**Kick-off: 3D-printed servo robot arm for a table's edge**

People with limited mobility need small things fetched across a table: a pen, a pillbox, a remote control. We want a 3D-printed arm with five servo axes and a gripper. A computer with a webcam will command the joint angles over USB. We expect to sell 1000 kits a year. The design is open and will be revised every year. Owners must be able to reprint any printed piece on a hobby printer with a 180 mm bed.

**Targets**
- Payload 150 g. Hold it continuously 200 mm from the pan axis, and for 15 s in every two minutes at full reach.
- Fingertips reach at least 400 mm from the pan axis. Pan at least 100° to each side.
- Grip things up to 30 mm thick.
- Return to a taught point within 10 mm at full reach.
- Complete arm, with whatever holds it to the table, at most 1.2 kg.
- Fits tabletops up to 40 mm thick without drilling. The fixed foot covers at most 130 mm of the edge and 110 mm of depth.
- Runs from our 12 V, 72 W plug-in supply.
- One action above the table cuts the power to every joint.
- An owner can change any servo with hand tools.
- Used indoors, at 10 to 30 °C.
- Parts and print time cost us at most 240 euros a kit.

**Who makes it**
We are a small kit shop with a laser cutter, resin and filament printers, a bench mill and lathe, and an electronics bench with a reflow oven. Local firms supply us with moulded parts, folded sheet, extrusions, nylon powder prints, springs and turned parts. Motors, bearings and hardware come from the usual catalogues.

**Design reasoning**

**What 150 g asks of each joint**

1. **The shoulder sets the size of the arm.** I put the payload between the fingertips, 98 mm beyond the roll horn. With the arm stretched level, that is 409 mm from the shoulder axis: 0.15 × 9.81 × 0.409 = 0.60 N·m. I estimate 0.49 kg of arm beyond the shoulder, centred about 0.22 m out, which adds 1.05 N·m. The total is 1.65 N·m.

2. **One servo type serves all six joints.** It is a 12 V bus servo of 55 g, with its gears, output bearings and absolute encoder inside. It gives 1 N·m rated and 2.9 N·m at stall.

| Axis | Needed at full reach | Lasting limit set in the servo |
|---|---|---|
| Pan | acceleration only | 0.44 N·m |
| Shoulder | 1.65 N·m | 1.74 |
| Elbow | about 0.93 | 1.02 |
| Wrist pitch | about 0.37 | 0.44 |
| Wrist roll | under 0.1 | 0.29 |
| Jaw | 0.18 (2.5 N at friction 0.3) | 0.58 |

 By these estimates only the shoulder exceeds its rating, but the elbow is just 7 % below its own, so its load must be worked out again from weighed parts. At 1.65 N·m it heats with (1.65/2.9)² × 32.4 W = 10.5 W, against 3.9 W at rated torque. For 15 s in 120 s that averages 1.3 W, provided the arm folds in between. A larger shoulder servo or a counter-spring would allow a lasting hold, but it adds parts and cost that the duty doesn't require.

**Where the motors sit**

3. **Each servo sits at its own joint.** The alternative is to keep the elbow servo low and drive the elbow through rods. That would relieve the shoulder of 0.055 × 9.81 × 0.116 = 0.06 N·m, about 4 % of its load, and would need rods with their pivots. Direct joints win on cost.

4. **Link lengths follow from reach.** The shoulder axis is 30.6 mm ahead of the pan axis. Shoulder to elbow is 116 mm, elbow to wrist 135, wrist to roll horn 60.1, and from there to the fingertip 106. Together they reach 448 mm. The longest print is 142 mm, so it fits the 180 mm bed.

**Joints without bearings of our own**

5. **A fork spans the servo at five joints.** It is screwed to the driven horn on one side and to a loose idler disc on the other. At the pan joint the arm's tilting moment of about 1.9 N·m becomes a couple of 50 N over 37.2 mm. A single horn would put all of it into the servo's short output shaft. The roll joint does use one horn, because it sees only about 0.2 N·m of bending there.

6. **The fork must not squeeze the servo.** It is 37.2 mm wide and slides over 36.8 with the idler pushed home. The idler screws then draw the disc 0.4 mm out along its boss. Screw holes are 3.2 mm on the driven side, for little play, and 3.4 on the idler's, so that the screws find their threads.

**Prints that owners can repeat**

7. **Plain filament.** Nylon powder prints would be tougher, but they cost more and owners can't repeat them at home. The parts are PETG. PLA is stiff and cheap and suits a room at 30 °C, but servos cut out only at 70 °C, where PLA is already soft. PETG softens only near 80 and runs on the same printers.

8. **Strands follow the load.** The long links print lying down, the shoulder on its side, and the collars with their layers running round them. Both long links are 24 mm deep. At stall the upper arm's driven cheek, 11.4 × 24 mm less its screw pockets, sees under 4 MPa, taken as solid. The moving jaw's driven ear is thinner and sees about 13 MPa at its screw holes. PETG breaks near 45.

9. **Collars close the seats of servos 2 and 4.** Each servo slides into an open seat inside a collar. Four 2 × 10 screws then draw collar, cheek and servo together. A band round the pan servo steadies it against the pedestal.

**Holding on to the table**

10. **Two bought bar clamps.** A free-standing foot would need about 4 kg to balance the stretched arm: 1.7 N·m about its front edge, over a lever of 43 mm. Two clamps of 200 N hold more than 15 N·m, forwards or sideways. They open 90 mm, and the foot plus a 40 mm table takes 57.

**One cable through a moving arm**

11. **The servos share a three-wire bus.** Six leads run from the adapter board to one servo after the next, outside the moving links and with loops at the joints. Leads 5 and 6 pass the front edge of the wrist's left ear and loop beside the sleeve, where no edge closes on them.

12. **Current.** Holding a share s of stall takes s² × 2.7 A. All six lasting limits together draw about 1.6 A, plus the electronics, through plugs rated at 3 A.

13. **The adapter board sits behind the base,** on a plate that snaps into the band. Its supply plug stands out sideways above the table. The power cut is a large stop button in the supply lead.

**Making**
- Eleven PETG prints. I estimate 12 hours a set, or 12 000 printer hours a year, which a few machines can do.
- The base gets three walls and sparse infill. The gripper body is sparse too, to spare the shoulder.
- One FR4 adapter board, etched and reflowed, with its two lead sockets soldered by hand.
- Bought: servos, horns, screws, leads, board components, spacers, clamps, a stop button and a rubber band that holds the last lead.

**Assembly and service**
1. Lay the base on its rear face. Plug both leads into the pan servo, slide it in and screw it down.
2. Add the band, then slide the shoulder over the horns and screw it on.
3. Fit collar, servo 2 and upper arm, then servo 3 and forearm, then sleeve and servo 4. Plug in each servo's leads before the next link hides its sockets.
4. Fit servo 5 in the wrist, then screw the wrist to servo 4.
5. Screw the gripper body to the roll horn before servo 6 covers those screws. Add servo 6, the jaw and the rubber band.
6. Snap on the board and clamp the base to the table. Set the stop button on the table within the user's reach, then plug in the supply.

**Check against the brief**
- Reach: met, 448 mm. Pan: met, ±114.6°; the leads are to be checked at both ends.
- Lasting hold at 200 mm: to be tested. I estimate 0.96 N·m at 230 mm, close to the rated 1.
- 15 s at full reach: to be tested for heat. The estimated torques are also only 5 % (shoulder) and 9 % (elbow) under the lasting limits; if the weighed arm asks more, those limits must be raised, or it sags.
- Thickness of 30 mm: the jaw opens that far with about 22° of swing. Grip is to be tested, because a swinging jaw tends to wedge thick things out.
- Return within 10 mm: to be tested. Gear play of up to 0.8° at the pan is already 6 mm at the tip.
- Mass: met, about 995 g with clamps and board.
- Table: met, up to 73 mm thick. Foot: met, 111 mm of edge and about 92 mm of depth.
- Supply: met. At full stall, shoulder and elbow alone would draw 5.4 A, or 65 W, for 2 s until they fall back to their lasting limits, and the first plugs would run above their 3 A rating. Starting torque is therefore capped in the servos, at 70 % of stall for the shoulder, 50 for the elbow, 30 for wrist pitch and the lasting limits for the rest. All six together then draw (0.7² + 0.5² + 0.3² + 0.073) × 2.7 = 2.4 A plus the electronics, at the price of slower starts.
- Power cut: met by one press on the stop button, because some users may find the plug hard to pull. The button is large, stays down when pressed and breaks 6 A at 12 V DC; it adds to the cost. There is no brake, so the arm then sinks against its gears. How fast it does so with 150 g is still to be measured; if it can trap a hand, the shoulder needs a brake or a counter-spring.
- Command over USB: planned through the board's USB serial chip, and to be tried with the computer.
- Servo change: met with screwdrivers and hexagon keys. Changing a lead at servo 1 or 5 means taking off the shoulder or the wrist.
- 180 mm bed: met, 142 mm. Volume: met by the estimate above.
- Cost: not costed yet. Bought parts, board, filament and printer hours have to be priced against the 240 euros before release. One servo type, no separate bearings, filament prints and catalogue clamps serve it.
- Other weak spots: PETG softens only about 10 °C above the servos' cut-out at 70, so the heat tests must show that both holds stay below the cut-out in a room at 30 °C, the warm end of the brief. Otherwise the larger shoulder servo or the counter-spring is needed after all. With the pan straight ahead, the upper arm leaning back meets the board plate 1.6° before its limit of 103.1°, which must therefore come down below 101.5°.

design.py (build123d, millimetres) builds the pieces and their assembly, and ends with product, the parts list, where each made piece names the folder of its shop programs. Its other words: bodies: what moves as one, the first standing still; joins: how the copies of a body hold; joints: a tree, each at 0 in the pose drawn; after: joints that move first; cables: drawn only; order: each copy with the way it comes from, and how far; show: about six seconds of the product at work; stands: false if it is held, hung or bolted down; mounted: what a wall, door or bench holds; bends: pressed aside as the other moves; in_place: wound, tied or threaded where it sits; yearly: how many are made in a year; spec: the ratings, loads, sizes and flows of such a product; drives: what moves each axis; tools: tool points with their payload. Part 1 of 2:

FILE: design.py
"""SO-100 desktop arm: five axes and one swinging jaw, eleven prints and six STS3215 bus servos."""
import math

from build123d import *

# Each link has its own frame: origin on its joint, x along it, y to the robot's left (the idler side), z up.
# Outlines are corners (u, v), or (u, v, radius) where rounded.

PAN, LEAN, FOLD, DROP, ROLL, JAW = 5, 42, 41, 77, 84, -11.5
PAN_LIMITS = (-114.6, 114.6)
LEAN_LIMITS = (-97.4, 103.1)  # laid straight back, the upper arm lands on the board plate 1.6 degrees sooner
FOLD_LIMITS = (0, 180)
DROP_LIMITS = (-110.5, 101.5)
ROLL_LIMITS = (-180, 180)
JAW_LIMITS = (-11.5, 114.6)

# Axes, each in the frame of the link before it
PAN_Z = 46.4  # middle of servo 1
SHOULDER_X, SHOULDER_Z = 30.6, 119
ELBOW_X, ELBOW_Z = 112.57, -28
WRIST_X, WRIST_Z = 134.9, 5.2
ROLL_X = 60.1  # the roll horn's face
JAW_X, JAW_Z = 24.4, 20.2

# STS3215 servo, 45.2 x 24.7 x 35: shaft along z, nose toward +x
SERVO_NOSE, SERVO_TAIL, SERVO_W, SERVO_CORNER = 10.1, 35.1, 24.7, 2
SERVO_CORE, SERVO_DECK, DECK_START = 14.5, 16, 5.8  # half heights at the nose and at the mounting faces
TOP_RIDGE = (10.4, 33, 14, 17.2)  # from, to, width, height
REAR_RIDGE = (16.5, 30, 18.3, 17.8)
SERVO_SEAMS, SEAM = (-5.5, 8), 0.4
MOUNT_PITCH, MOUNT_NOSE, MOUNT_TOP, MOUNT_REAR, MOUNT_DEPTH = 20.5, 8.3, 29, 32.75, 5
CASE_SCREWS, CASE_SCREW_D = [(7.3, 9.5), (7.3, -9.5), (-27.5, 10.6), (-27.5, -10.6)], 2.6
HORN_ROOM = 20.6
IDLER_BOSS_D, IDLER_BOSS_H = 6, 3.2
SPLINE_D, SPLINE_ROOT, SPLINE_TEETH, SPLINE_TOP = 5.9, 5.3, 25, 17.9
SHAFT_D, SHAFT_FOOT = 6, 8
# Molex 5264 plug and 5267 socket (9.9 x 4.9 x 5.9), 3 pins at 2.5
PLUG_W, PLUG_T, PLUG_H, PLUG_PITCH, PLUG_KEY = 8.7, 3.2, 6.3, 2.5, 0.5
PLUG_TIGHT = 0.04
SOCKET_L, SOCKET_T, SOCKET_H = 9.9, 4.9, 5.9
SOCKET_X, SOCKET_Y, SOCKET_FLOOR = 13.8, 5.3, 10.5

# Horns: four M3 on a 14 circle
HORN_D, HORN_HUB, HORN_PCD = 19.95, 9, 14
HORN_FACE, HORN_PLATE, HORN_H, HORN_BORE = 19.2, 2.5, 4.5, 3.2
IDLER_PLATE, IDLER_H, IDLER_BORE = 2.1, 3.1, 6.05
# A fork is 37.2 wide and slides over 36.8, with the idler pushed home. Its screws then draw the idler out along its boss, so no preload reaches the servo.
FORK_PLAY = 0.4
IDLER_FACE = SERVO_CORE + IDLER_H + FORK_PLAY

# Screws and fits of the prints
M3, M3_POCKET, M3_LENGTH, M3_HEAD_D, M3_HEAD_H = 3, 4.8, 6, 4.5, 2  # small-head pan screws
M3_CLOSE, M3_CLEAR = 3.2, 3.4  # on the driven horn, for little backlash; on the idler, so that its screws find their threads
HORN_SEAT, IDLER_SEAT = HORN_FACE - HORN_PLATE + M3_LENGTH, IDLER_FACE - IDLER_PLATE + M3_LENGTH  # heads lie here, so that the tips end flush with the horns
SMALL, SMALL_PILOT, SMALL_CLEAR, SMALL_POCKET, SMALL_LENGTH = 2, 1.6, 2.2, 4.2, 8
SMALL_HEAD_D, SMALL_HEAD_H = 3.8, 1.66
SMALL_SEAT = 19.5  # a servo screw's head, from the servo's middle: 4.5 of thread in the case
CHEEK_HALF = 19.5  # over the cheeks on which collar and sleeve sit
LONG_LENGTH = 10  # these screws draw collar or sleeve, cheeks and servo together
LONG_SEAT = SMALL_SEAT + LONG_LENGTH - SMALL_LENGTH
FIT = 0.15  # a side, where a servo or sleeve slides in
DECK_PLAY = 0.2  # behind a servo, whose horn side is screwed down first
LEAD_IN = 0.5
SEAT_D, SEAT_DEPTH, SEAT_RIM, SEAT_LIP = 20.3, 0.8, 23, 17  # open recess with a lip that centres a horn
SEAT_RAMP = 0.75  # lead-in round a seat's leading half
BUTTON_D, BUTTON_H = 5.7, 1.65  # ISO 7380 head of a horn's centre screw, whose shallow way leaves wall round the horn screws
WAY_W, WAY_DEPTH = 6.1, 1.9
HEAD_WAY = [(0, WAY_W / 2), (0.6, WAY_W / 2), (WAY_DEPTH, WAY_W / 4)]  # depth, half width
FUNNEL, FUNNEL_DEPTH = [(-12, 5.2), (-7.5, 3)], 1.4  # leads that screw's head into its way
DRIVER_HOLE = 3.2
FORK_GAP = 20.3  # from the middle to a fork's inner face
SOFT = 1  # radius of small edges
THROUGH = 120

# Base
BASE_REAR, FOOT_H, RIB_H, RIB_CORNER, FOOT_EDGE = -60.5, 17, 2.4, 0.6, 2
FOOT = [(7, 17.5), (25, 27.5, 2), (24.5, 34, 3), (-14.5, 55.5, 3), (-25.5, 55.5, 3), (-44, 40, 6), (BASE_REAR, 39)]
RIBS = [(21, 26), (9, 12), (-3.5, -0.5), (-26, -13.5), (-37, -34), (BASE_REAR, -57.5)]
BOLTS, BOLT_D, BOLT_POCKET, BOLT_FLOOR = [(16, 31.5), (-53, 31.5)], 5, 8.5, 9
DIAMOND_L, DIAMOND_W, DIAMOND_DX, DIAMOND_DY = 7.6, 4.8, 16.4, 4.5
DIAMOND_TIP = (-18.5, 50.5)
DIAMOND_ROWS = [(0, 1), (-0.5, 2), (-1, 3), (-1.5, 4), (-1, 3), (-1.5, 4), (-1, 3), (-0.5, 2)]  # first place and count, from the tip inward
ACCESS_D = 20  # for a driver, under the pan idler
PLUG_WINDOW = [(-5, 11, 3), (-19, 11, 3)]  # for the pan servo's plugs
LEDGE_Z, BASE_H = 40, 72
PLINTH = [(-20, 10, 2), (-23.5, 15.9), (-34, 17.5), (BASE_REAR, 17.5)]
PEDESTAL = [(-23.5, 15.5, 1), (-33, 16.8), (BASE_REAR, 16.8, 2)]
NOSE = [(-14.5, 4, 8), (-23.5, 14), (-30, 14)]
NOSE_SLOPE = [(-13, 68.5), (-23, BASE_H), (-13, BASE_H)]
WELL_X, WELL_D, WELL_FLARE = -43, 12.5, 5
DUCT_W, DUCT_Z = 11, (19, 26)  # takes the first lead with its plug
HOLDER_SCREW = (-49, 50)

# Base motor holder and board plate
HOLDER_REAR, HOLDER_HALF, BAND_TOP, HOLDER_TOP, HOLDER_STEP, HOLDER_SEAT = -63.7, 20, 60.5, 71, -32, 18.6
HOLDER_OUT = [(13, 15.3, 5), (0, 15.5), (-34, HOLDER_HALF), (HOLDER_REAR, HOLDER_HALF, 3)]
HOLDER_IN = [(SERVO_NOSE + FIT, SERVO_W / 2 + FIT, 2), (0, SERVO_W / 2 + FIT), (-33, 16.95), (BASE_REAR - FIT, 16.95, 2)]
DOVETAIL_NECK, DOVETAIL_W, DOVETAIL_DEPTH, DOVETAIL_FLOOR, DOVETAIL_PLAY = 18, 22, 1.8, 48, 0.2
PLATE_W, PLATE_H, PLATE_T, PLATE_R, PLATE_GAP, PLATE_Z = 51, 42, 4, 6, 0.5, 65.5
PLATE_FRONT = HOLDER_REAR - PLATE_GAP
PLATE_REAR = PLATE_FRONT - PLATE_T
LATCH_W, LATCH_T, LATCH_Z, LATCH_SLIT = 6, 2.4, (DOVETAIL_FLOOR, 67.5), 0.8  # a spring arm in the plate's tongue
BARB, BARB_FOOT, BARB_TOP, BARB_LEAD, BARB_CATCH = 0.7, 63, 66.5, 25, 30  # beyond the slot's back; heights; degrees going in and coming out
SPACER_AF, SPACER_L, SPACER_M, SPACER_CLEAR, SPACER_SINK = 5, 6, 2.5, 2.9, 1
SPACER_EASE = 0.7  # a chamfer in each socket's roof, which then prints without support
PLATE_SCREW_L, PLATE_HEAD_D = 6, 5.6  # countersunk, so that the lower two pass the holder

# Shoulder and its collar
C_BOTTOM, C_LOW, C_HIGH, C_STEP, C_TOP, C_FRONT, C_HALF, C_END = 21.5, 27.6, 66.6, 70, 75, 48.5, CHEEK_HALF, 12
C_PLAN = [(-C_END, C_END, C_END - 0.1), (23, C_END, 10), (35, C_HALF, 2), (C_FRONT, C_HALF, 4)]
C_SIDE = [(-C_END, C_BOTTOM), (35, C_BOTTOM), (C_FRONT, 32), (C_FRONT, C_TOP), (1.5, C_TOP), (-0.5, C_STEP), (-C_END, C_STEP)]
C_THROAT = [(-20, C_LOW), (14, C_LOW, 10), (35, 35, 3), (35, 62, 3), (28, C_HIGH), (-20, C_HIGH)]
C_WAIST = [(2, 12.6), (13.5, 7.6, 6), (26, 14), (26, 21), (2, 21)]  # lets the lower arm pass the pan servo's wires at both ends of its swing
C_WEB = [(21, 3, 1), (35, C_HALF - 0.5), (40, C_HALF - 0.5)]
C_GUSSET, C_GUSSET_W = [(14.5, C_LOW - 1), (24, C_LOW - 1), (24, 38), (21, 38)], 9
CUP_X, CUP_L, CUP_R = 31.2, 31.6, 3  # front wall and two cheeks of servo 2's seat, which the collar closes at the rear
COLLAR_X, COLLAR_L, COLLAR_R, COLLAR_EDGE, COLLAR_TOP, SLEEVE_W = 31.7, 38, 7.5, 1.5, 102, 48.8
VENT, VENT_ALONG, VENT_ACROSS = 5.4, 10.5, 8.2  # diamond holes of collar and sleeve, 2 x 4

# Upper arm and forearm: the sides taper between two slanting creases
ARM_R = 12
UPPER_L, UPPER_FORK, UPPER_WAIST, UPPER_EDGE = 130, 31.7, 23.5, 3.5
UPPER_TAPER = ((53, 88), (33, 68))  # from and to, on the top face and on the underside
CROTCH = [(-20, FORK_GAP), (26, FORK_GAP, 15), (52, 7.5, 10.5)]
SLOT_X, SLOT_W, SLOT_EDGE = 74, 23, 1.2
TAB_X, TAB_Y, TAB_H = (35, 44), (19, 27), 3.9  # the folded forearm rests on it
FORE_L, FORE_FORK, FORE_WAIST, FORE_EDGE = 118.5, (24.2, 31.7), (22.8, 21.5), 2.3  # left, right
FORE_TAPER = ((35, 75), (49, 89))
NOTCH = [(30.5, 4), (36.5, 4), (36.5, 9), (42, ARM_R + 1), (36, ARM_R + 1), (30.5, 9)]
NOTCH_DEPTH = 1.2
GROOVE_X, GROOVE_R, GROOVE_DEPTH = 41.5, 4, 0.8  # the notch runs on across the top
SLEEVE_X, SLEEVE_Z, SLEEVE_CHAMFER, SLEEVE_NOSE, PRONG_TOP = 90, (-14.5, 20), 3, 1.2, 18
SLEEVE_RIB = [(SLEEVE_W / 2, 13, 10), (22.5, 21.5, 1.5), (18.5, 21.5, 1.5), (16.5, SLEEVE_Z[1], 1.5)]  # the left side leans in and ends in a rib along the top

# Wrist
EAR_R, EAR_LEFT, EAR_RIGHT, EAR_T, NECK_HALF = 12, 27, -35.3, 5, 6.2
BOX_TOP, BOX_HALF, BOX_EDGE, LIP_Y = 20.9, 14.8, 3, -23
LIP_X = ROLL_X - HORN_FACE + SMALL_SEAT
BOX_PLAN = [(16, EAR_RIGHT), (16, EAR_LEFT), (31, EAR_LEFT, 50), (44.5, 24.5, 9), (55, 7, 30), (LIP_X, LIP_Y, 20), (LIP_X, EAR_RIGHT)]
CHINE_TOP_Y, CHINE_FOOT, CHINE_R = 9, (47, 21), 10  # a slanting shoulder runs from the neck out to each side face, and meets it along this line
BROW_R = 6.5  # the box's top edges clear the sleeve at both ends of the wrist's swing
BROW_Y, BROW_RISE = 15, 14  # from here the top climbs toward the left ear; degrees
EAR_WEB = [(0, 7.5), (17.5, 7.5, 6), (23, 12.5)]
BOX_NOTCH = [(41.5, 0), (47.5, 7.5, 8), (ROLL_X, 11), (ROLL_X, -11), (47.5, -7.5, 8)]
BOX_WINDOW, WINDOW_HALF, WINDOW_R = (-18, 1), 10.8, 1.5  # over the sockets
BOX_VENTS, BOX_VENT_L, BOX_VENT_W = [(33.5, -13), (46.5, -13)], 10, 14

# Gripper body and moving jaw
GRIP_BOSS_D, GRIP_PLATE, GRIP_UNDER, GRIP_END, GRIP_HALF, GRIP_BACK, GRIP_FRONT, GRIP_EDGE = 24, 5.5, 11.9, 40, 22.5, -34, 31, 3
GRIP_PLAN = [(GRIP_FRONT, GRIP_HALF, 8), (-19, GRIP_HALF, 5), (GRIP_BACK, 11, 5)]  # z, y
CHEEK_Z = 3.4
GRIP_SIDE = [(GRIP_PLATE, GRIP_FRONT + 1), (GRIP_UNDER, GRIP_FRONT + 1), (GRIP_UNDER, 14), (16, 14, 1.5), (16, 9), (13.5, 9), (13.5, CHEEK_Z), (30, CHEEK_Z), (GRIP_END, -5, 2),
             (GRIP_END, GRIP_BACK - 1), (GRIP_PLATE, GRIP_BACK - 1)]
GRIP_MOUTH = -9  # the floor under the servo stops here, so that a driver reaches the horn screws
FINGER_ROOT, FINGER_TIP, FINGER_ROOT_W, FINGER_TIP_W = 37, 106, 20, 12
FINGER = [(FINGER_ROOT, -13.5), (67, -13.5), (67, -11.8), (86, -11.8), (86, -10.1), (96, -10.1), (96, -8.25), (102.3, -8.25), (FINGER_TIP, -9.2), (FINGER_TIP, -14, 3), (FINGER_ROOT, GRIP_BACK)]
JAW_R, JAW_HALF, JAW_IDLER_HALF, JAW_THROAT, JAW_BAR, JAW_TIP, JAW_EDGE = 10.5, 24, 23, 15.4, 23.5, 82, 1.5
JAW_THROAT_PLAN = [(-JAW_HALF, HORN_FACE), (4, HORN_FACE), (13, 16.6), (JAW_THROAT, 16.6, 1),
                   (JAW_THROAT, -16.6, 1), (9, -16.6), (4, -IDLER_FACE), (-JAW_HALF, -IDLER_FACE)]  # behind the horns the fork thickens inward, up to the servo's case
JAW_CREASE = (-1, 9)  # where the ears begin to taper, at the back and on the gripping side
JAW_SIDE = [(-JAW_R, -JAW_R, JAW_R - 0.1), (2, -JAW_R, 20), (10, -10), (JAW_BAR, -10), (JAW_BAR + 3, -8.3), (62, -8.3), (62, -10.3), (72, -10.3), (72, -12.3), (JAW_TIP, -12.3), (JAW_TIP, -8),
            (61, 2.3, 10), (JAW_THROAT, 6.4, 15), (1.6, JAW_R, 8), (-JAW_R, JAW_R, JAW_R - 0.1)]
JAW_PLAN = [(JAW_BAR, 18.6, 3), (JAW_BAR, 10, 4), (62, 7.2, 40), (JAW_TIP, 2.9, 3.4)]
BAND_X, BAND_W, BAND_T, BAND_NOSE = 12.1, 2.2, 1, 14.5
BAND_LEAD = (-25.6, 19)  # where it passes over the last lead

BOARD_L, BOARD_W, BOARD_T, BOARD_R, BOARD_HOLE = 42, 33, 1.6, 2, 2.7
BOARD_PITCH = (37, 28)
BUS_SOCKETS = [(6.5, 12.5), (-6.5, 12.5)]
JACK, JACK_PEG, JACK_PEG_D = (9.5, 0.5), 9, 1.6  # the supply jack's centre contact; from there to its locating peg
BOARD_SCREW_L, BOARD_HEAD_D, BOARD_HEAD_H = 4, 5, 2.1

# One-hand bar clamps; a clamp's frame lies on the table, under the front edge of its upper pad
TABLE_Z, TABLE_T = 125, 20  # the table's top, above the ends of the clamps' bars
CLAMP_PLACES = [(-33, 31, 6), (-27, -38, 0)]  # near and far: x and y on the base, degrees turned
BAR_X, BAR_W, BAR_T, BAR_Z = -44, 9, 3, (-TABLE_Z, 38)
PAD_X, PAD_W, PAD_T, PAD_FLOOR, PAD_HEEL = (-33, 0), 17, 3.5, 2, 5.5
SHOE_X, SHOE_W, CLAMP_W, CLAMP_RIB = (-21.5, -2.5), 13, 8, 2.8
CLAMP_HEAD = [(-4.5, 20), (-7, 28.5, 3), (-39, 37), (-39, 19.5), (-32, 24), (-20.5, 23), (-20.5, 20)]
CLAMP_BLOCK, CLAMP_BLOCK_W = [(-36.5, 19.5, 2), (-38, 38.5, 1.5), (-51.5, 38.5, 2.5), (-51, 19.5, 2.5)], 10
CLAMP_POCKETS = [[(-6.5, 21.5), (-8.5, 27.4), (-19.5, 30.3), (-18.5, 21.5)], [(-20.5, 24.3), (-21, 30.7), (-23, 31.2), (-30, 25)], [(-25.5, 31.9), (-36.8, 34.9), (-35.7, 23.5)]]
CLAMP_BOLT, CLAMP_NUT_R, CLAMP_BOLT_D = (-45, 28.5), 4.2, 3.6
CLAMP_SLIDE = [(-4.5, -23), (-7, -31.5, 3), (-31, -41), (-35, -34), (-52, -34), (-52, -27.5, 2), (-20.5, -26), (-20.5, -23)]
CLAMP_TAB, CLAMP_TAB_W = [(-50, -29), (-61.5, -20, 1.4), (-63.5, -23, 1.4), (-50, -33)], 6  # releases the bar
CLAMP_BODY, CLAMP_BODY_W, CLAMP_BODY_EDGE = [(-35, -34), (-56, -34), (-56, -72, 4), (-35.5, -72, 4), (-31, -54, 10), (-31, -41)], 16, 2.2
CLAMP_HANDLE, CLAMP_HANDLE_W, CLAMP_HANDLE_R = [(-52, -39.5), (-64, -37.5, 40), (-100.5, -26.3, 4.6), (-107.5, -39, 4.6), (-52, -54.5)], 11, 4.4
HANDLE_SEAMS, HANDLE_SLOPE, HANDLE_CORE = [(-75.5, -41.2), (-89.5, -37)], 16, (10.2, 13.3)  # where they cross its middle; degrees; the section at their bottom
CLAMP_TRIGGER, CLAMP_TRIGGER_W, CLAMP_TRIGGER_EDGE = [(-56, -57), (-78, -62.3, 50), (-94, -62.8, 3), (-98.5, -56.5, 2.2), (-103.5, -69, 4), (-79, -70.5, 50), (-56, -63.5)], 8, 2
CLAMP_PIVOT = [(-56, -58.5), (-53.5, -58.5), (-53.5, -55), (-50, -55), (-50, -62), (-56, -62)]  # the trigger's head inside the grip

WIRE_D = 1.3


def top(z):
    return Plane.XY.offset(z)


def side(y):
    """Sketch in x and z at y; it extrudes toward -y."""
    return Plane.XZ.offset(-y)


def across(x):
    return Plane.YZ.offset(x)


def both(half):
    """A symmetric outline from its half."""
    return [*half, *[(u, -v, *r) for u, v, *r in reversed(half)]]


def span(u, v):
    return [(u[0], v[0]), (u[1], v[0]), (u[1], v[1]), (u[0], v[1])]


def outline(corners, plane):
    """A sketch through the corners, rounded where they have a radius."""
    points = [c[:2] for c in corners]
    if sum(a[0] * b[1] - b[0] * a[1] for a, b in zip(points, points[1:] + points[:1])) < 0:
        points.reverse()
    with BuildSketch() as sketch:
        Polygon(*points, align=None)
        for u, v, *radius in corners:
            if radius:
                fillet(sketch.vertices().sort_by_distance((u, v, 0))[0], radius[0])
    return plane * sketch.sketch


def bores(places, d, plane, point=None):
    """Round holes; with point (degrees), teardrops that print lying without support."""
    with BuildSketch() as sketch:
        with Locations(*places):
            Circle(d / 2)
            if point is not None:
                Rectangle(d / 2, d / 2, rotation=point - 45, align=(Align.MIN, Align.MIN))
    return plane * sketch.sketch


def diamonds(places, length, width, plane):
    with BuildSketch() as sketch:
        with Locations(*places):
            Polygon((length / 2, 0), (0, width / 2), (-length / 2, 0), (0, -width / 2), align=None)
    return plane * sketch.sketch


def grid(du, dv, nu, nv, centre=(0, 0)):
    return [(centre[0] + du * (i - (nu - 1) / 2), centre[1] + dv * (j - (nv - 1) / 2)) for i in range(nu) for j in range(nv)]


def serration(plane):
    """The 25-tooth servo spline."""
    radii = [(SPLINE_D, SPLINE_ROOT)[k % 2] / 2 for k in range(2 * SPLINE_TEETH)]
    return outline([(r * math.cos(k * math.pi / SPLINE_TEETH), r * math.sin(k * math.pi / SPLINE_TEETH)) for k, r in enumerate(radii)], plane)


def face_of(servo, height):
    """The plane at a height on a servo or horn, looking outward, x kept."""
    return Plane(servo.origin + servo.z_dir * height, x_dir=servo.x_dir, z_dir=servo.z_dir * math.copysign(1, height))


HORN_HOLES = grid(HORN_PCD / math.sqrt(2), HORN_PCD / math.sqrt(2), 2, 2)
TOP_MOUNTS = grid(0, MOUNT_PITCH, 1, 2, (-MOUNT_TOP, 0))
REAR_MOUNTS = grid(0, MOUNT_PITCH, 1, 2, (-MOUNT_REAR, 0))
NOSE_MOUNTS = grid(0, MOUNT_PITCH, 1, 2, (-MOUNT_NOSE, 0))
SOCKETS = grid(0, 2 * SOCKET_Y, 1, 2, (-SOCKET_X, 0))
BOARD_HOLES = grid(*BOARD_PITCH, 2, 2)

# Where each servo lies in the link that carries it, and its horns in the link that it turns
SERVO_1 = top(PAN_Z)
SERVO_2 = Plane((SHOULDER_X, 0, SHOULDER_Z), x_dir=(0, 0, 1), z_dir=(0, -1, 0))
SERVO_3 = Plane((ELBOW_X, 0, ELBOW_Z), x_dir=(0, 0, -1), z_dir=(0, -1, 0))
SERVO_4 = Plane((WRIST_X, 0, WRIST_Z), x_dir=(1, 0, 0), z_dir=(0, -1, 0))
SERVO_5 = Plane((ROLL_X - HORN_FACE, 0, 0), x_dir=(0, 1, 0), z_dir=(1, 0, 0))
SERVO_6 = Plane((JAW_X, 0, JAW_Z), x_dir=(0, 0, 1), z_dir=(0, 1, 0))
PITCH_HORNS = Plane.XZ
ROLL_HORN = Plane((-HORN_FACE, 0, 0), x_dir=(0, 0, 1), z_dir=(1, 0, 0))
JAW_HORNS = Plane((0, 0, 0), x_dir=(1, 0, 0), z_dir=(0, 1, 0))


def cut_servo_pocket(servo, mouth, nose_first=False):
    """The servo's room with grooves for its ridges, open along the way it slides in; a lead-in lies mouth behind the shaft."""
    half = SERVO_W / 2 + FIT
    ends = lambda tail: (-THROUGH, SERVO_NOSE) if nose_first else (-tail, SERVO_NOSE)
    extrude(outline(span(ends(SERVO_TAIL + FIT), (-half, half)), servo.offset(SERVO_DECK)), amount=-2 * SERVO_DECK - DECK_PLAY, mode=Mode.SUBTRACT)
    for (_, tail, width, height), way in ((TOP_RIDGE, 1), (REAR_RIDGE, -1)):
        extrude(outline(span(ends(tail + 2 * FIT), (-width / 2 - FIT, width / 2 + FIT)), servo), amount=way * (max(height, SPLINE_TOP * nose_first) + 2 * FIT), mode=Mode.SUBTRACT)
    entry = Plane(servo.origin - servo.x_dir * mouth, x_dir=servo.y_dir, z_dir=servo.x_dir * (1 if nose_first else -1))
    flared = span((-half - LEAD_IN, half + LEAD_IN), (-SERVO_DECK - LEAD_IN, SERVO_DECK + LEAD_IN))
    extrude(outline(flared, entry), amount=2 * LEAD_IN, taper=45, mode=Mode.SUBTRACT)


def cut_servo_screws(servo, points=(None, None), sides=(1, -1), seat=SMALL_SEAT):
    """Clearance holes and head pockets for the small screws in the servo's tail."""
    for way, places, point in zip(sides, (TOP_MOUNTS, REAR_MOUNTS), points):
        extrude(bores(places, SMALL_CLEAR, face_of(servo, way * SERVO_DECK)), amount=seat - SERVO_DECK, mode=Mode.SUBTRACT)
        extrude(bores(places, SMALL_POCKET, face_of(servo, way * seat), point), amount=THROUGH / 4, mode=Mode.SUBTRACT)


def add_horn_bosses(horns):
    """Bosses from a fork's inner faces to the horn and the idler, each with a lip on the link's side."""
    lip = span((0, SEAT_RIM / 2), (-SEAT_LIP / 2, SEAT_LIP / 2))
    for height in (HORN_FACE, -IDLER_FACE):
        with BuildSketch(face_of(horns, height).offset(-SEAT_DEPTH)) as boss:
            Circle(SEAT_RIM / 2)
            add(outline(lip, Plane.XY), mode=Mode.INTERSECT)
            Circle(SEAT_D / 2 - FIT)
        extrude(boss.sketch, amount=SEAT_DEPTH + FORK_GAP - abs(height) + FIT)


def cut_horn_seats(horns, points=(None, None), rim=SEAT_D / 2, driver=True):
    """A fork's recesses, open toward its end so that it slides over the horns, with their lead-ins and screw holes."""
    for height, heads, hole, point in zip((HORN_FACE, -IDLER_FACE), (HORN_SEAT, -IDLER_SEAT), (M3_CLOSE, M3_CLEAR), points):
        face = face_of(horns, height)
        seat = [(-SEAT_RIM, SEAT_D / 2), (SEAT_D / 2, SEAT_D / 2, SEAT_D / 2 - 0.01)]
        extrude(outline(both(seat), face), amount=-SEAT_DEPTH, mode=Mode.SUBTRACT)
        ramp = [(rim - SEAT_RAMP - FIT, -FIT), (rim, -FIT), (rim, SEAT_RAMP)]
        revolve(outline(ramp, Plane(face.origin, x_dir=face.y_dir, z_dir=face.x_dir)), Axis(face.origin, face.z_dir), 180, mode=Mode.SUBTRACT)
        extrude(bores(HORN_HOLES, hole, face), amount=M3_LENGTH, mode=Mode.SUBTRACT)
        extrude(bores(HORN_HOLES, M3_POCKET, face_of(horns, heads), point), amount=THROUGH / 6, mode=Mode.SUBTRACT)
    face = face_of(horns, HORN_FACE)
    way = Plane(face.origin + face.x_dir * WAY_W / 2, x_dir=face.z_dir, z_dir=face.x_dir)
    extrude(outline(both(HEAD_WAY), way), amount=-SEAT_RIM, mode=Mode.SUBTRACT)
    extrude(outline(both(FUNNEL), face), amount=FUNNEL_DEPTH, mode=Mode.SUBTRACT)
    if driver:
        extrude(bores([(0, 0)], DRIVER_HOLE, face, points[0]), amount=THROUGH / 6, mode=Mode.SUBTRACT)


def at_height(part, axis, value):
    """The edges that lie in the plane at value along the axis."""
    return part.edges().filter_by(lambda e: all(abs(e.position_at(t).dot(axis.direction) - value) < 1e-4 for t in (0, 0.5, 1)))


def make_base():
    with BuildPart() as base:
        extrude(outline(both(FOOT), top(RIB_H)), amount=FOOT_H - RIB_H)
        fillet(at_height(base, Axis.Z, FOOT_H).filter_by(lambda e: e.center().X > BASE_REAR + 0.1), FOOT_EDGE - 0.1)
        holes = [(DIAMOND_TIP[0] + (first + k) * DIAMOND_DX, way * (DIAMOND_TIP[1] - row * DIAMOND_DY))
                 for row, (first, count) in enumerate(DIAMOND_ROWS) for k in range(count) for way in (1, -1)]
        extrude(diamonds(holes, DIAMOND_L, DIAMOND_W, top(0)), amount=FOOT_H, mode=Mode.SUBTRACT)
        with BuildSketch() as ribs:
            add(outline(both(FOOT), Plane.XY))
            for (rear, _), (_, front) in zip(RIBS, RIBS[1:]):
                add(outline(span((front, rear), (-THROUGH, THROUGH)), Plane.XY), mode=Mode.SUBTRACT)
            fillet(ribs.vertices().filter_by(lambda v: any(abs(v.X - x) < 1e-4 for rib in RIBS for x in rib) and v.X > BASE_REAR + 0.1), RIB_CORNER)
        extrude(amount=RIB_H)
        extrude(bores(both(BOLTS), BOLT_D, top(0), 0), amount=FOOT_H, mode=Mode.SUBTRACT)
        extrude(bores(both(BOLTS), BOLT_POCKET, top(BOLT_FLOOR)), amount=FOOT_H, mode=Mode.SUBTRACT)
        extrude(bores([(0, 0)], ACCESS_D, top(0)), amount=FOOT_H, mode=Mode.SUBTRACT)
        extrude(outline(both(PLUG_WINDOW), top(0)), amount=FOOT_H, mode=Mode.SUBTRACT)
        # pedestal, with a ledge for the motor holder and a nose over the servo
        extrude(outline(both(PLINTH), top(FOOT_H)), amount=LEDGE_Z - FOOT_H)
        extrude(outline(span((PEDESTAL[0][0], 0), (-THROUGH, THROUGH)), top(PAN_Z - SERVO_DECK - DECK_PLAY)), amount=LEDGE_Z, mode=Mode.SUBTRACT)
        extrude(outline(both(PEDESTAL), top(LEDGE_Z)), amount=BASE_H - LEDGE_Z)
        extrude(outline(both(NOSE), top(PAN_Z + SERVO_DECK)), amount=BASE_H - PAN_Z - SERVO_DECK)
        extrude(outline(NOSE_SLOPE, side(0)), amount=HOLDER_HALF, both=True, mode=Mode.SUBTRACT)
        extrude(bores([(WELL_X, 0)], WELL_D, top(DUCT_Z[0] + 1)), amount=BASE_H, mode=Mode.SUBTRACT)
        fillet(at_height(base, Axis.Z, BASE_H).filter_by(GeomType.CIRCLE).sort_by(SortBy.LENGTH)[-1], WELL_FLARE)
        extrude(outline(span((-DUCT_W / 2, DUCT_W / 2), DUCT_Z), across(BASE_REAR)), amount=-BASE_REAR, mode=Mode.SUBTRACT)
        cut_servo_pocket(SERVO_1, -PEDESTAL[0][0])
        cut_servo_screws(SERVO_1)
        for way in (1, -1):
            extrude(bores([HOLDER_SCREW], SMALL_PILOT, side(way * HOLDER_SEAT)), amount=way * (SMALL_LENGTH + 2), mode=Mode.SUBTRACT)
    return base.part


def dovetail(play):
    """The slot in the holder, or with play the plate's tongue."""
    neck = DOVETAIL_NECK / 2 - 1.5 * play
    return both([(HOLDER_REAR + DOVETAIL_DEPTH - play, DOVETAIL_W / 2 - 2.5 * play, 2 * FIT + play), (HOLDER_REAR, neck), (HOLDER_REAR - PLATE_GAP, neck)])


def make_base_motor_holder():
    with BuildPart() as holder:
        extrude(outline(both(HOLDER_OUT), top(LEDGE_Z)), amount=HOLDER_TOP - LEDGE_Z)
        fillet(at_height(holder, Axis.Z, HOLDER_TOP), SOFT)
        chamfer(at_height(holder, Axis.Z, LEDGE_Z), LEAD_IN)
        step = [(HOLDER_STEP, HOLDER_TOP + 1), (HOLDER_STEP, BAND_TOP, 2), (THROUGH, BAND_TOP), (THROUGH, HOLDER_TOP + 1)]
        extrude(outline(step, side(0)), amount=THROUGH, both=True, mode=Mode.SUBTRACT)
        extrude(outline(both(HOLDER_IN), top(LEDGE_Z)), amount=HOLDER_TOP, mode=Mode.SUBTRACT)
        chamfer(holder.faces().sort_by(Axis.Z)[0].inner_wires()[0].edges(), 2 * FIT)
        extrude(outline(dovetail(0), top(DOVETAIL_FLOOR)), amount=HOLDER_TOP, mode=Mode.SUBTRACT)
        window = span((-LATCH_W / 2 - LEAD_IN, LATCH_W / 2 + LEAD_IN), (BARB_FOOT, BARB_TOP))
        extrude(outline(window, across(HOLDER_REAR)), amount=BASE_REAR - HOLDER_REAR, mode=Mode.SUBTRACT)  # for the plate's barb
        extrude(bores([HOLDER_SCREW], SMALL_CLEAR, side(0)), amount=HOLDER_HALF, both=True, mode=Mode.SUBTRACT)
        for way in (1, -1):
            extrude(bores([HOLDER_SCREW], SMALL_POCKET, side(way * HOLDER_SEAT), 90), amount=-way * HOLDER_HALF, mode=Mode.SUBTRACT)
    return holder.part


def latch_outline():
    """The plate's spring arm from the side, with the barb that drops into the holder's window."""
    back, (root, tip) = HOLDER_REAR + DOVETAIL_DEPTH, LATCH_Z
    lead, catch = (math.tan(math.radians(angle)) for angle in (BARB_LEAD, BARB_CATCH))
    post, foot = back - DOVETAIL_PLAY, BARB_FOOT - DOVETAIL_PLAY / lead
    barb = [(post, foot), (back + BARB, BARB_FOOT + BARB / lead), (back + BARB, BARB_TOP - BARB / catch), (post, BARB_TOP + DOVETAIL_PLAY / catch)]
    return [(PLATE_REAR, root), (PLATE_REAR + LATCH_T, root), (PLATE_REAR + LATCH_T, foot), *barb, (post, tip), (PLATE_REAR, tip)]


def make_board_plate():
    holes = grid(*BOARD_PITCH, 2, 2, (0, PLATE_Z))
    with BuildPart() as plate:
        with BuildSketch(across(PLATE_FRONT)):
            with Locations((0, PLATE_Z)):
                RectangleRounded(PLATE_W, PLATE_H, PLATE_R)
        extrude(amount=-PLATE_T)
        chamfer(at_height(plate, Axis.X, PLATE_FRONT) + at_height(plate, Axis.X, PLATE_REAR), LEAD_IN)
        with Locations(across(PLATE_FRONT)):
            with Locations(*holes):
                CounterSinkHole(SPACER_CLEAR / 2, PLATE_HEAD_D / 2, counter_sink_angle=90)
        with BuildSketch(across(PLATE_REAR)):  # sockets that keep the spacers from turning
            with Locations(*holes):
                RegularPolygon(SPACER_AF / 2 + FIT, 6, major_radius=False)
        extrude(amount=SPACER_SINK, mode=Mode.SUBTRACT)
        chamfer(at_height(plate, Axis.X, PLATE_REAR + SPACER_SINK).filter_by(GeomType.CIRCLE), SPACER_EASE)
        extrude(outline(dovetail(DOVETAIL_PLAY), top(DOVETAIL_FLOOR)), amount=HOLDER_TOP - DOVETAIL_FLOOR)
        slit = span((-LATCH_W / 2 - LATCH_SLIT, LATCH_W / 2 + LATCH_SLIT), (LATCH_Z[0], LATCH_Z[1] + LATCH_SLIT))
        extrude(outline(slit, across(PLATE_REAR)), amount=2 * PLATE_T, mode=Mode.SUBTRACT)
        extrude(outline(latch_outline(), side(0)), amount=LATCH_W / 2, both=True)
    return plate.part


def cut_shoulder_vents():
    """In line through the collar and the seat's front wall, to the servo's case."""
    vents = grid(VENT_ACROSS, VENT_ALONG, 4, 2, (0, (C_TOP + COLLAR_TOP) / 2))
    extrude(diamonds(vents, VENT, VENT, across(SHOULDER_X + SERVO_W / 2 + FIT)), amount=COLLAR_L, mode=Mode.SUBTRACT)


def make_shoulder():
    with BuildPart() as shoulder:
        extrude(outline(both(C_PLAN), top(C_BOTTOM)), amount=C_TOP - C_BOTTOM)
        for way in (1, -1):
            extrude(outline([(u, way * v, *r) for u, v, *r in C_WAIST], top(C_BOTTOM)), amount=PAN_Z - C_BOTTOM, mode=Mode.SUBTRACT)
        fillet(at_height(shoulder, Axis.Z, C_BOTTOM), COLLAR_EDGE)
        extrude(outline(C_SIDE, side(0)), amount=C_HALF, both=True, mode=Mode.INTERSECT)
        fillet(at_height(shoulder, Axis.Z, C_STEP).filter_by(lambda e: e.center().X < -SOFT), SOFT)
        extrude(outline(C_THROAT, side(0)), amount=C_HALF, both=True, mode=Mode.SUBTRACT)
        extrude(outline(both(C_WEB), top(C_LOW)), amount=C_HIGH - C_LOW)
        extrude(outline(C_GUSSET, side(0)), amount=C_GUSSET_W / 2, both=True)
        with BuildSketch(top(C_TOP)):
            with Locations((CUP_X, 0)):
                RectangleRounded(CUP_L, 2 * CHEEK_HALF, CUP_R)
        extrude(amount=COLLAR_TOP - C_TOP)
        chamfer(at_height(shoulder, Axis.Z, COLLAR_TOP), LEAD_IN)
        cut_servo_pocket(SERVO_2, SHOULDER_Z - COLLAR_TOP)
        rear = span((0, SHOULDER_X - SERVO_W / 2 + 2 * FIT), (-SERVO_DECK, SERVO_DECK + DECK_PLAY))
        extrude(outline(rear, top(C_TOP)), amount=COLLAR_TOP - C_TOP, mode=Mode.SUBTRACT)
        cut_shoulder_vents()
        cut_servo_screws(SERVO_2, seat=LONG_SEAT)
        add_horn_bosses(SERVO_1)
        cut_horn_seats(SERVO_1)
    return shoulder.part


def make_shoulder_motor_holder():
    with BuildPart() as collar:
        with BuildSketch(top(C_TOP)):
            with Locations((COLLAR_X, 0)):
                RectangleRounded(COLLAR_L, SLEEVE_W, COLLAR_R)
        extrude(amount=COLLAR_TOP - C_TOP)
        fillet(at_height(collar, Axis.Z, COLLAR_TOP), COLLAR_EDGE)
        chamfer(at_height(collar, Axis.Z, C_TOP), LEAD_IN)
        with BuildSketch(top(C_TOP)):
            with Locations((CUP_X, 0)):
                RectangleRounded(CUP_L + 2 * FIT, 2 * (CHEEK_HALF + FIT), CUP_R)
        extrude(amount=COLLAR_TOP - C_TOP, mode=Mode.SUBTRACT)
        # a pad between the cheeks bears on the servo
        wall, case = CUP_X - CUP_L / 2 - SOFT, SHOULDER_X - SERVO_W / 2
        pad = [(wall, C_TOP), (case - LEAD_IN, C_TOP), (case, C_TOP + LEAD_IN), (case, COLLAR_TOP - LEAD_IN), (case - LEAD_IN, COLLAR_TOP), (wall, COLLAR_TOP)]
        extrude(outline(pad, side(0)), amount=SERVO_DECK - 2 * FIT, both=True)
        cut_shoulder_vents()
        cut_servo_screws(SERVO_2, (0, 0), seat=LONG_SEAT)
    return collar.part


def forked_bar(length, fork, waist, taper, edge, slot_end):
    """A long link: round at its fork, its sides (left, right) narrowing from fork to waist, with a slot toward the servo."""
    def plan(start, end):
        left = [(-2 * ARM_R, fork[0]), (start, fork[0]), (end, waist[0]), (length, waist[0])]
        return left + [(length, -waist[1]), (end, -waist[1]), (start, -fork[1]), (-2 * ARM_R, -fork[1])]
    on_rim = lambda e: abs(e.center().Z) > ARM_R - 0.01 or e.center().X < 0
    with BuildPart() as bar:
        loft([outline(plan(*taper[0]), top(ARM_R)), outline(plan(*taper[1]), top(-ARM_R))], ruled=True)
        with BuildSketch(side(0)):
            Circle(ARM_R)
            Rectangle(length, 2 * ARM_R, align=(Align.MIN, Align.CENTER))
        extrude(amount=THROUGH, both=True, mode=Mode.INTERSECT)
        fillet(bar.edges().filter_by(on_rim).filter_by(lambda e: abs(e.center().Y) > min(waist) - 0.1), edge)
        extrude(outline(both(CROTCH), top(0)), amount=ARM_R, both=True, mode=Mode.SUBTRACT)
        slot = both([(SLOT_X, SLOT_W / 2, SLOT_W / 2 - 0.1), (slot_end, SLOT_W / 2)])
        extrude(outline(slot, top(0)), amount=ARM_R, both=True, mode=Mode.SUBTRACT)
        inner = lambda e: e.center().X < min(length, slot_end) - 0.1 and abs(e.center().Y) < (FORK_GAP if e.center().X < SLOT_X - ARM_R * 2 else SLOT_W / 2) + 0.01
        fillet(bar.edges().filter_by(on_rim).filter_by(inner), SLOT_EDGE)
    return bar.part


def make_upper_arm():
    with BuildPart() as arm:
        add(forked_bar(UPPER_L, (UPPER_FORK, UPPER_FORK), (UPPER_WAIST, UPPER_WAIST), UPPER_TAPER, UPPER_EDGE, ELBOW_X - SERVO_W / 2))
        fillet(at_height(arm, Axis.X, UPPER_L), 2 * SOFT)
        tab = [(u, v, 2) for u, v in span(TAB_X, TAB_Y)]
        extrude(outline(tab, top(-ARM_R - TAB_H)), amount=TAB_H + UPPER_EDGE)
        fillet(at_height(arm, Axis.Z, -ARM_R - TAB_H), SOFT)
        cut_servo_pocket(SERVO_3, -ELBOW_Z - ARM_R)
        open_end = span((ELBOW_X, UPPER_L), (-ARM_R, ELBOW_Z + SERVO_TAIL + FIT))
        extrude(outline(open_end, side(SERVO_DECK + DECK_PLAY)), amount=2 * SERVO_DECK + DECK_PLAY, mode=Mode.SUBTRACT)
        cut_servo_screws(SERVO_3, (0, 0))
        add_horn_bosses(PITCH_HORNS)
        cut_horn_seats(PITCH_HORNS, (-90, 90))
    return arm.part


def make_forearm():
    tail = WRIST_X - SERVO_TAIL - FIT
    with BuildPart() as arm:
        add(forked_bar(SLEEVE_X, FORE_FORK, FORE_WAIST, FORE_TAPER, FORE_EDGE, tail))
        # two prongs with a ledge each carry servo 4, and the sleeve is screwed on over them
        prongs = [(SLEEVE_X, -ARM_R), (FORE_L, -ARM_R), (FORE_L, PRONG_TOP), (SLEEVE_X + PRONG_TOP - ARM_R, PRONG_TOP), (SLEEVE_X, ARM_R)]
        extrude(outline(prongs, side(0)), amount=CHEEK_HALF, both=True)
        chamfer(at_height(arm, Axis.X, FORE_L), LEAD_IN)
        extrude(outline(span((SLEEVE_X, FORE_L), (-SERVO_DECK, SERVO_DECK + DECK_PLAY)), top(ARM_R)), amount=ARM_R, mode=Mode.SUBTRACT)
        extrude(outline(span((SLEEVE_X, FORE_L), (-SLOT_W / 2, SLOT_W / 2)), top(0)), amount=ARM_R, both=True, mode=Mode.SUBTRACT)
        extrude(outline(NOTCH, side(FORE_FORK[0] - NOTCH_DEPTH)), amount=-ARM_R, mode=Mode.SUBTRACT)
        extrude(bores([(GROOVE_X, ARM_R + GROOVE_R - GROOVE_DEPTH)], 2 * GROOVE_R, side(0)), amount=-FORE_FORK[0], mode=Mode.SUBTRACT)
        cut_servo_pocket(SERVO_4, WRIST_X - FORE_L)
        cut_servo_screws(SERVO_4, seat=LONG_SEAT)
        add_horn_bosses(PITCH_HORNS)
        cut_horn_seats(PITCH_HORNS, (90, None))
    return arm.part


def make_wrist_motor_holder():
    half, (low, high), cut = SLEEVE_W / 2, SLEEVE_Z, SLEEVE_CHAMFER
    corners = [(cut - half, high), (-half, high - cut), (-half, low + cut), (cut - half, low), (half - cut, low), (half, low + cut)]
    with BuildPart() as sleeve:
        extrude(outline([*SLEEVE_RIB, *[(y, z, COLLAR_EDGE) for y, z in corners]], across(SLEEVE_X)), amount=FORE_L - SLEEVE_X)
        chamfer(at_height(sleeve, Axis.X, SLEEVE_X), LEAD_IN)
        chamfer(at_height(sleeve, Axis.X, FORE_L), SLEEVE_NOSE)
        room = span((-CHEEK_HALF - FIT, CHEEK_HALF + FIT), (-ARM_R - FIT, PRONG_TOP + FIT))
        extrude(outline(room, across(SLEEVE_X)), amount=FORE_L - SLEEVE_X, mode=Mode.SUBTRACT)
        chamfer(sleeve.faces().sort_by(Axis.X)[0].inner_wires()[0].edges(), 2 * FIT)
        # a pad under the roof keeps the servo down on the prongs' ledges
        case, roof = WRIST_Z + SERVO_W / 2, PRONG_TOP + FIT
        pad = [(SLEEVE_X + SOFT, roof), (SLEEVE_X + 2 * SOFT, case), (FORE_L - SOFT, case), (FORE_L, roof)]
        extrude(outline(pad, side(0)), amount=SERVO_DECK - 2 * FIT, both=True)
        vents = grid(VENT_ALONG, VENT_ACROSS, 2, 4, ((SLEEVE_X + FORE_L) / 2, 0))
        extrude(diamonds(vents, VENT, VENT, top(0)), amount=THROUGH, mode=Mode.SUBTRACT)
        cut_servo_screws(SERVO_4, (0, 0), seat=LONG_SEAT)
    return sleeve.part


def ear(y, thickness):
    """A round ear with its neck, from y toward the right."""
    neck = (BOX_TOP, NECK_HALF)
    turn = math.atan2(neck[1], neck[0]) + math.acos(EAR_R / math.hypot(*neck))
    with BuildPart() as part:
        with BuildSketch(side(y)):
            Circle(EAR_R)
            add(outline(both([(EAR_R * math.cos(turn), EAR_R * math.sin(turn)), neck]), Plane.XY))
        extrude(amount=thickness)
        fillet(part.edges().filter_by(Axis.Y, reverse=True).filter_by(lambda e: e.center().X < BOX_TOP - SOFT), SOFT)
    return part.part


def wrist_box():
    """The servo box from outside: its side faces lean in to the left ear's neck, and its long edges are round."""
    with BuildPart() as shoulders:
        extrude(outline(span((0, THROUGH), (-THROUGH, THROUGH)), top(0)), amount=BOX_HALF, both=True)
        for way in (1, -1):
            neck, high, low = Vector(BOX_TOP, EAR_LEFT, way * NECK_HALF), Vector(BOX_TOP, CHINE_TOP_Y, way * BOX_HALF), Vector(*CHINE_FOOT, way * BOX_HALF)
            split(bisect_by=Plane(neck, z_dir=(high - neck).cross(low - neck) * way), keep=Keep.BOTTOM)
        fillet(shoulders.edges().filter_by(Axis((0, 0, 0), low - high)).filter_by(lambda e: abs(e.center().Z) > BOX_HALF - 0.01), CHINE_R)
        extrude(outline(BOX_PLAN, top(0)), amount=THROUGH, both=True, mode=Mode.INTERSECT)
        rim = shoulders.faces().filter_by(lambda f: abs(f.normal_at().Z) < 0.01 and f.center().X > BOX_TOP and f.center().Y > EAR_RIGHT + 0.1).edges()
        fillet([e for e in rim if rim.count(e) == 1 and e.center().X > BOX_TOP and e.center().Y > EAR_RIGHT + 0.1], BOX_EDGE)
    brow = outline(both([(BOX_TOP, BOX_HALF, BROW_R), (THROUGH, BOX_HALF)]), side(BROW_Y))
    rise = math.radians(BROW_RISE)
    with BuildPart() as box:
        extrude(brow, amount=THROUGH / 2)
        extrude(brow, amount=THROUGH / 4, dir=(-math.sin(rise), math.cos(rise), 0))
        add(shoulders.part, mode=Mode.INTERSECT)
    return box.part


def make_wrist():
    half = SERVO_W / 2 + FIT
    with BuildPart() as wrist:
        add(wrist_box())
        add(ear(EAR_LEFT, EAR_LEFT - FORK_GAP))
        add(ear(EAR_RIGHT + EAR_T, EAR_T))
        # the right ear stands out over the servo's tail, so a hub and a web reach in to the horn
        with BuildSketch(side(-FORK_GAP)):
            Circle(SEAT_RIM / 2 - LEAD_IN / 2)
            add(outline(both(EAR_WEB), Plane.XY))
        extrude(amount=-EAR_RIGHT - FORK_GAP - SOFT)
        add_horn_bosses(PITCH_HORNS)
        cut_servo_pocket(SERVO_5, -EAR_RIGHT, nose_first=True)
        extrude(outline(span((LIP_Y, SERVO_NOSE), (-half, half)), across(SERVO_5.origin.X)), amount=THROUGH, mode=Mode.SUBTRACT)
        extrude(outline(BOX_NOTCH, side(0)), amount=-EAR_LEFT, mode=Mode.SUBTRACT)
        window = [(y, z, WINDOW_R) for y, z in span(BOX_WINDOW, (-WINDOW_HALF, WINDOW_HALF))]
        extrude(outline(window, across(BOX_TOP)), amount=SERVO_DECK, mode=Mode.SUBTRACT)
        extrude(diamonds(BOX_VENTS, BOX_VENT_L, BOX_VENT_W, top(0)), amount=BOX_HALF, both=True, mode=Mode.SUBTRACT)
        cut_servo_screws(SERVO_5, sides=(1,))
        cut_horn_seats(PITCH_HORNS)
    return wrist.part


def grip_plan():
    return [(y, z, r) for z, y, r in both(GRIP_PLAN)]

def make_gripper_body():
    with BuildPart() as finger:
        extrude(outline(FINGER, side(0)), amount=FINGER_ROOT_W / 2, both=True)
        plan = [(FINGER_ROOT, FINGER_ROOT_W / 2), (FINGER_TIP, FINGER_TIP_W / 2, 3)]
        extrude(outline(both(plan), top(0)), amount=GRIP_BACK, mode=Mode.INTERSECT)
    with BuildPart() as body:
        extrude(outline(grip_plan(), across(GRIP_PLATE)), amount=GRIP_END - GRIP_PLATE)
        fillet(at_height(body, Axis.X, GRIP_PLATE) + at_height(body, Axis.X, GRIP_END), GRIP_EDGE)
        extrude(outline(GRIP_SIDE, side(0)), amount=GRIP_HALF, both=True, mode=Mode.INTERSECT)
        add(finger.part)
        extrude(bores([(0, 0)], GRIP_BOSS_D, across(-SEAT_DEPTH)), amount=GRIP_PLATE + SEAT_DEPTH)
        fillet(at_height(body, Axis.X, GRIP_PLATE).filter_by(GeomType.CIRCLE).sort_by(SortBy.LENGTH)[-1], SOFT)
        cut_servo_pocket(SERVO_6, JAW_Z - CHEEK_Z)
        extrude(outline(span((JAW_X, GRIP_END), (GRIP_MOUTH, JAW_Z)), side(SERVO_DECK)), amount=2 * SERVO_DECK + DECK_PLAY, mode=Mode.SUBTRACT)
        extrude(outline(span((GRIP_UNDER, JAW_X), (CHEEK_Z, JAW_Z)), side(0)), amount=-GRIP_HALF, mode=Mode.SUBTRACT)  # the locating tab stands on the idler side only
        cut_servo_screws(SERVO_6)
        extrude(bores([(-MOUNT_NOSE, MOUNT_PITCH / 2)], SMALL_CLEAR, face_of(SERVO_6, -SERVO_DECK)), amount=GRIP_HALF, mode=Mode.SUBTRACT)
        # seat of the roll horn, screwed from inside
        extrude(bores([(0, 0)], SEAT_D, across(0)), amount=-SEAT_DEPTH, mode=Mode.SUBTRACT)
        chamfer(at_height(body, Axis.X, -SEAT_DEPTH), 2 * FIT)
        extrude(bores([(0, 0)], WAY_W, across(0)), amount=WAY_DEPTH, mode=Mode.SUBTRACT)
        extrude(bores(HORN_HOLES, M3_CLOSE, across(0)), amount=M3_LENGTH, mode=Mode.SUBTRACT)
        extrude(bores(HORN_HOLES, M3_POCKET, across(HORN_SEAT - HORN_FACE)), amount=JAW_X, mode=Mode.SUBTRACT)
    return body.part


def make_moving_jaw():
    def plan(crease, z):
        return outline([(-2 * JAW_R, JAW_HALF), (crease, JAW_HALF), *both(JAW_PLAN), (crease, -JAW_IDLER_HALF), (-2 * JAW_R, -JAW_IDLER_HALF)], top(z))
    with BuildPart() as jaw:
        loft([plan(JAW_CREASE[0], JAW_R + 2), plan(JAW_CREASE[1], -JAW_R - 2)], ruled=True)
        extrude(outline(JAW_SIDE, side(0)), amount=JAW_HALF + 1, both=True, mode=Mode.INTERSECT)
        back = jaw.faces().filter_by(lambda f: f.normal_at().Z > 0.5 and f.center().X > JAW_THROAT).edges()
        fillet([e for e in back if back.count(e) == 1 and e.center().X > JAW_BAR + 0.1], JAW_EDGE)
        extrude(outline(JAW_THROAT_PLAN, top(0)), amount=JAW_HALF, both=True, mode=Mode.SUBTRACT)
        extrude(bores([(0, 0)], SEAT_D, side(HORN_FACE)), amount=HORN_FACE + IDLER_FACE, mode=Mode.SUBTRACT)
        cut_horn_seats(JAW_HORNS, rim=JAW_R + FIT, driver=False)
    return jaw.part


def make_adapter_board():
    with BuildPart() as board:
        with BuildSketch():
            RectangleRounded(BOARD_L, BOARD_W, BOARD_R)
            with Locations(*BOARD_HOLES):
                Circle(BOARD_HOLE / 2, mode=Mode.SUBTRACT)
            with Locations((JACK[0] + JACK_PEG, JACK[1])):
                Circle(JACK_PEG_D / 2, mode=Mode.SUBTRACT)
        extrude(amount=BOARD_T)
    return board.part


def plug_section(places, plane, play=0):
    """The plug's outline with its two keys, long side along y."""
    with BuildSketch() as sketch:
        with Locations(*places):
            Rectangle(PLUG_T + play, PLUG_W + play)
            with Locations(*grid(0, 2 * PLUG_PITCH, 1, 2, (-PLUG_T / 2, 0))):
                Rectangle(2 * PLUG_KEY + play, 2 * PLUG_KEY + play)
    return plane * sketch.sketch


def make_servo_case():
    with BuildPart() as case:
        extrude(outline(span((-SERVO_TAIL, SERVO_NOSE), (-SERVO_W / 2, SERVO_W / 2)), top(0)), amount=SERVO_DECK, both=True)
        chamfer(case.edges().filter_by(Axis.Z), SERVO_CORNER)
        for z in SERVO_SEAMS:  # gear cover, middle body and rear cover
            with BuildSketch(top(z)):
                Rectangle(THROUGH, THROUGH)
                add(outline(case_core(), Plane.XY), mode=Mode.SUBTRACT)
            extrude(amount=SEAM, mode=Mode.SUBTRACT)
        for (start, end, width, height), way in ((TOP_RIDGE, 1), (REAR_RIDGE, -1)):
            step = face_of(Plane.XY, way * SERVO_CORE)
            extrude(outline(span((-DECK_START, SERVO_NOSE), (-SERVO_W, SERVO_W)), step), amount=SERVO_CORE, mode=Mode.SUBTRACT)
            extrude(bores([(0, 0)], HORN_ROOM, step), amount=SERVO_CORE, mode=Mode.SUBTRACT)
            extrude(outline([(u, v, 1) for u, v in span((-end, -start), (-width / 2, width / 2))], step), amount=height - SERVO_CORE)
            mounts = NOSE_MOUNTS + (TOP_MOUNTS if way > 0 else REAR_MOUNTS)
            extrude(bores(mounts, SMALL_PILOT, face_of(Plane.XY, way * SERVO_DECK)), amount=-MOUNT_DEPTH, mode=Mode.SUBTRACT)
        extrude(bores(CASE_SCREWS, CASE_SCREW_D, top(1 - SERVO_CORE)), amount=-SERVO_CORE, mode=Mode.SUBTRACT)
        extrude(bores([(0, 0)], IDLER_BOSS_D, top(-SERVO_CORE)), amount=-IDLER_BOSS_H)
        extrude(plug_section(SOCKETS, top(-SOCKET_FLOOR), -PLUG_TIGHT), amount=-SERVO_CORE, mode=Mode.SUBTRACT)
        extrude(bores([(0, 0)], SHAFT_D + 0.05, top(SHAFT_FOOT)), amount=SERVO_CORE, mode=Mode.SUBTRACT)
    return case.part


def case_core():
    """The case's outline at the bottom of its seams."""
    nose, tail, half = SERVO_NOSE - SEAM, SEAM - SERVO_TAIL, SERVO_W / 2 - SEAM
    return both([(nose, half - SERVO_CORNER), (nose - SERVO_CORNER, half), (tail + SERVO_CORNER, half), (tail, half - SERVO_CORNER)])


def make_servo_output():
    hub = HORN_FACE - HORN_H
    with BuildPart() as shaft:
        extrude(bores([(0, 0)], SHAFT_D, top(SHAFT_FOOT)), amount=hub - SHAFT_FOOT)
        extrude(serration(top(hub)), amount=SPLINE_TOP - hub)
        extrude(bores([(0, 0)], M3, top(SPLINE_TOP)), amount=-M3_LENGTH, mode=Mode.SUBTRACT)
    return shaft.part


def make_output_horn():
    with BuildPart() as horn:
        extrude(bores([(0, 0)], HORN_D, top(HORN_FACE)), amount=-HORN_PLATE)
        chamfer(horn.edges().filter_by(GeomType.CIRCLE), 0.3)
        extrude(bores([(0, 0)], HORN_HUB, top(HORN_FACE)), amount=-HORN_H)
        extrude(serration(top(SPLINE_TOP)), amount=-HORN_H, mode=Mode.SUBTRACT)
        extrude(bores([(0, 0)], HORN_BORE, top(HORN_FACE)), amount=-HORN_H, mode=Mode.SUBTRACT)
        extrude(bores(HORN_HOLES, M3, top(HORN_FACE)), amount=-HORN_PLATE, mode=Mode.SUBTRACT)
    return horn.part


def make_idler_horn():
    with BuildPart() as idler:
        extrude(bores([(0, 0)], HORN_D, top(-IDLER_FACE)), amount=IDLER_PLATE)
        chamfer(idler.edges().filter_by(GeomType.CIRCLE), 0.3)
        extrude(bores([(0, 0)], HORN_HUB, top(-IDLER_FACE)), amount=IDLER_H)
        extrude(bores([(0, 0)], IDLER_BORE, top(-IDLER_FACE)), amount=IDLER_H, mode=Mode.SUBTRACT)
        extrude(bores(HORN_HOLES, M3, top(-IDLER_FACE)), amount=IDLER_PLATE, mode=Mode.SUBTRACT)
    return idler.part


def make_plug():
    with BuildPart() as plug:
        extrude(plug_section([(0, 0)], top(0)), amount=PLUG_H)
        with BuildSketch(top(PLUG_H)):
            with GridLocations(0, PLUG_PITCH, 1, 3):
                Rectangle(WIRE_D + 0.5, WIRE_D + 0.5)
        extrude(amount=-1, mode=Mode.SUBTRACT)
    return plug.part


def make_bus_socket():
    with BuildPart() as socket:
        with BuildSketch():
            with Locations((-PLUG_KEY / 2, 0)):
                Rectangle(SOCKET_T, SOCKET_L)
        extrude(amount=SOCKET_H)
        extrude(plug_section([(0, 0)], top(1), -PLUG_TIGHT), amount=PLUG_H, mode=Mode.SUBTRACT)
    return socket.part


def make_pan_screw(d, length, head_d, head_h, point=0):
    """Pan head with its cross recess; point: the length of a tapping screw's tip."""
    tip = [(0.1 * d, -length), (d / 2, point - length)] if point else [(0.38 * d, -length), (d / 2, 0.12 * d - length)]
    with BuildPart() as screw:
        revolve(outline([(0, -length), *tip, (d / 2, 0), (head_d / 2, 0), (head_d / 2, 0.45 * head_h), (0.44 * head_d, 0.75 * head_h), (0.28 * head_d, head_h), (0, head_h)], Plane.XZ))
        with BuildSketch(top(head_h)):
            Rectangle(0.5 * head_d, 0.13 * head_d)
            Rectangle(0.13 * head_d, 0.5 * head_d)
        extrude(amount=-0.6 * head_h, mode=Mode.SUBTRACT)
    return screw.part


def make_centre_screw():
    """ISO 7380 head with its hexagon socket."""
    shank = [(0, -M3_LENGTH), (0.38 * M3, -M3_LENGTH), (M3 / 2, 0.12 * M3 - M3_LENGTH), (M3 / 2, 0)]
    with BuildPart() as screw:
        revolve(outline([*shank, (BUTTON_D / 2, 0), (BUTTON_D / 2, 0.15 * BUTTON_H), (0.455 * BUTTON_D, 0.4 * BUTTON_H), (0.2 * BUTTON_D, BUTTON_H), (0, BUTTON_H)], Plane.XZ))
        with BuildSketch(top(BUTTON_H)):
            RegularPolygon(M3 / 3, 6, major_radius=False)
        extrude(amount=-0.6 * BUTTON_H, mode=Mode.SUBTRACT)
    return screw.part


def make_plate_screw():
    """ISO 10642 head with its hexagon socket."""
    cone = (PLATE_HEAD_D - SPACER_M) / 2
    with BuildPart() as screw:
        revolve(outline([(0, -PLATE_SCREW_L), (0.4 * SPACER_M, -PLATE_SCREW_L), (SPACER_M / 2, 0.1 * SPACER_M - PLATE_SCREW_L), (SPACER_M / 2, -cone), (PLATE_HEAD_D / 2, 0), (0, 0)], Plane.XZ))
        with BuildSketch():
            RegularPolygon(0.3 * SPACER_M, 6, major_radius=False)
        extrude(amount=-0.7 * cone, mode=Mode.SUBTRACT)
    return screw.part


def make_standoff():
    with BuildPart() as standoff:
        with BuildSketch():
            RegularPolygon(SPACER_AF / 2, 6, major_radius=False)
            Circle(SPACER_M / 2, mode=Mode.SUBTRACT)
        extrude(amount=SPACER_L)
    return standoff.part
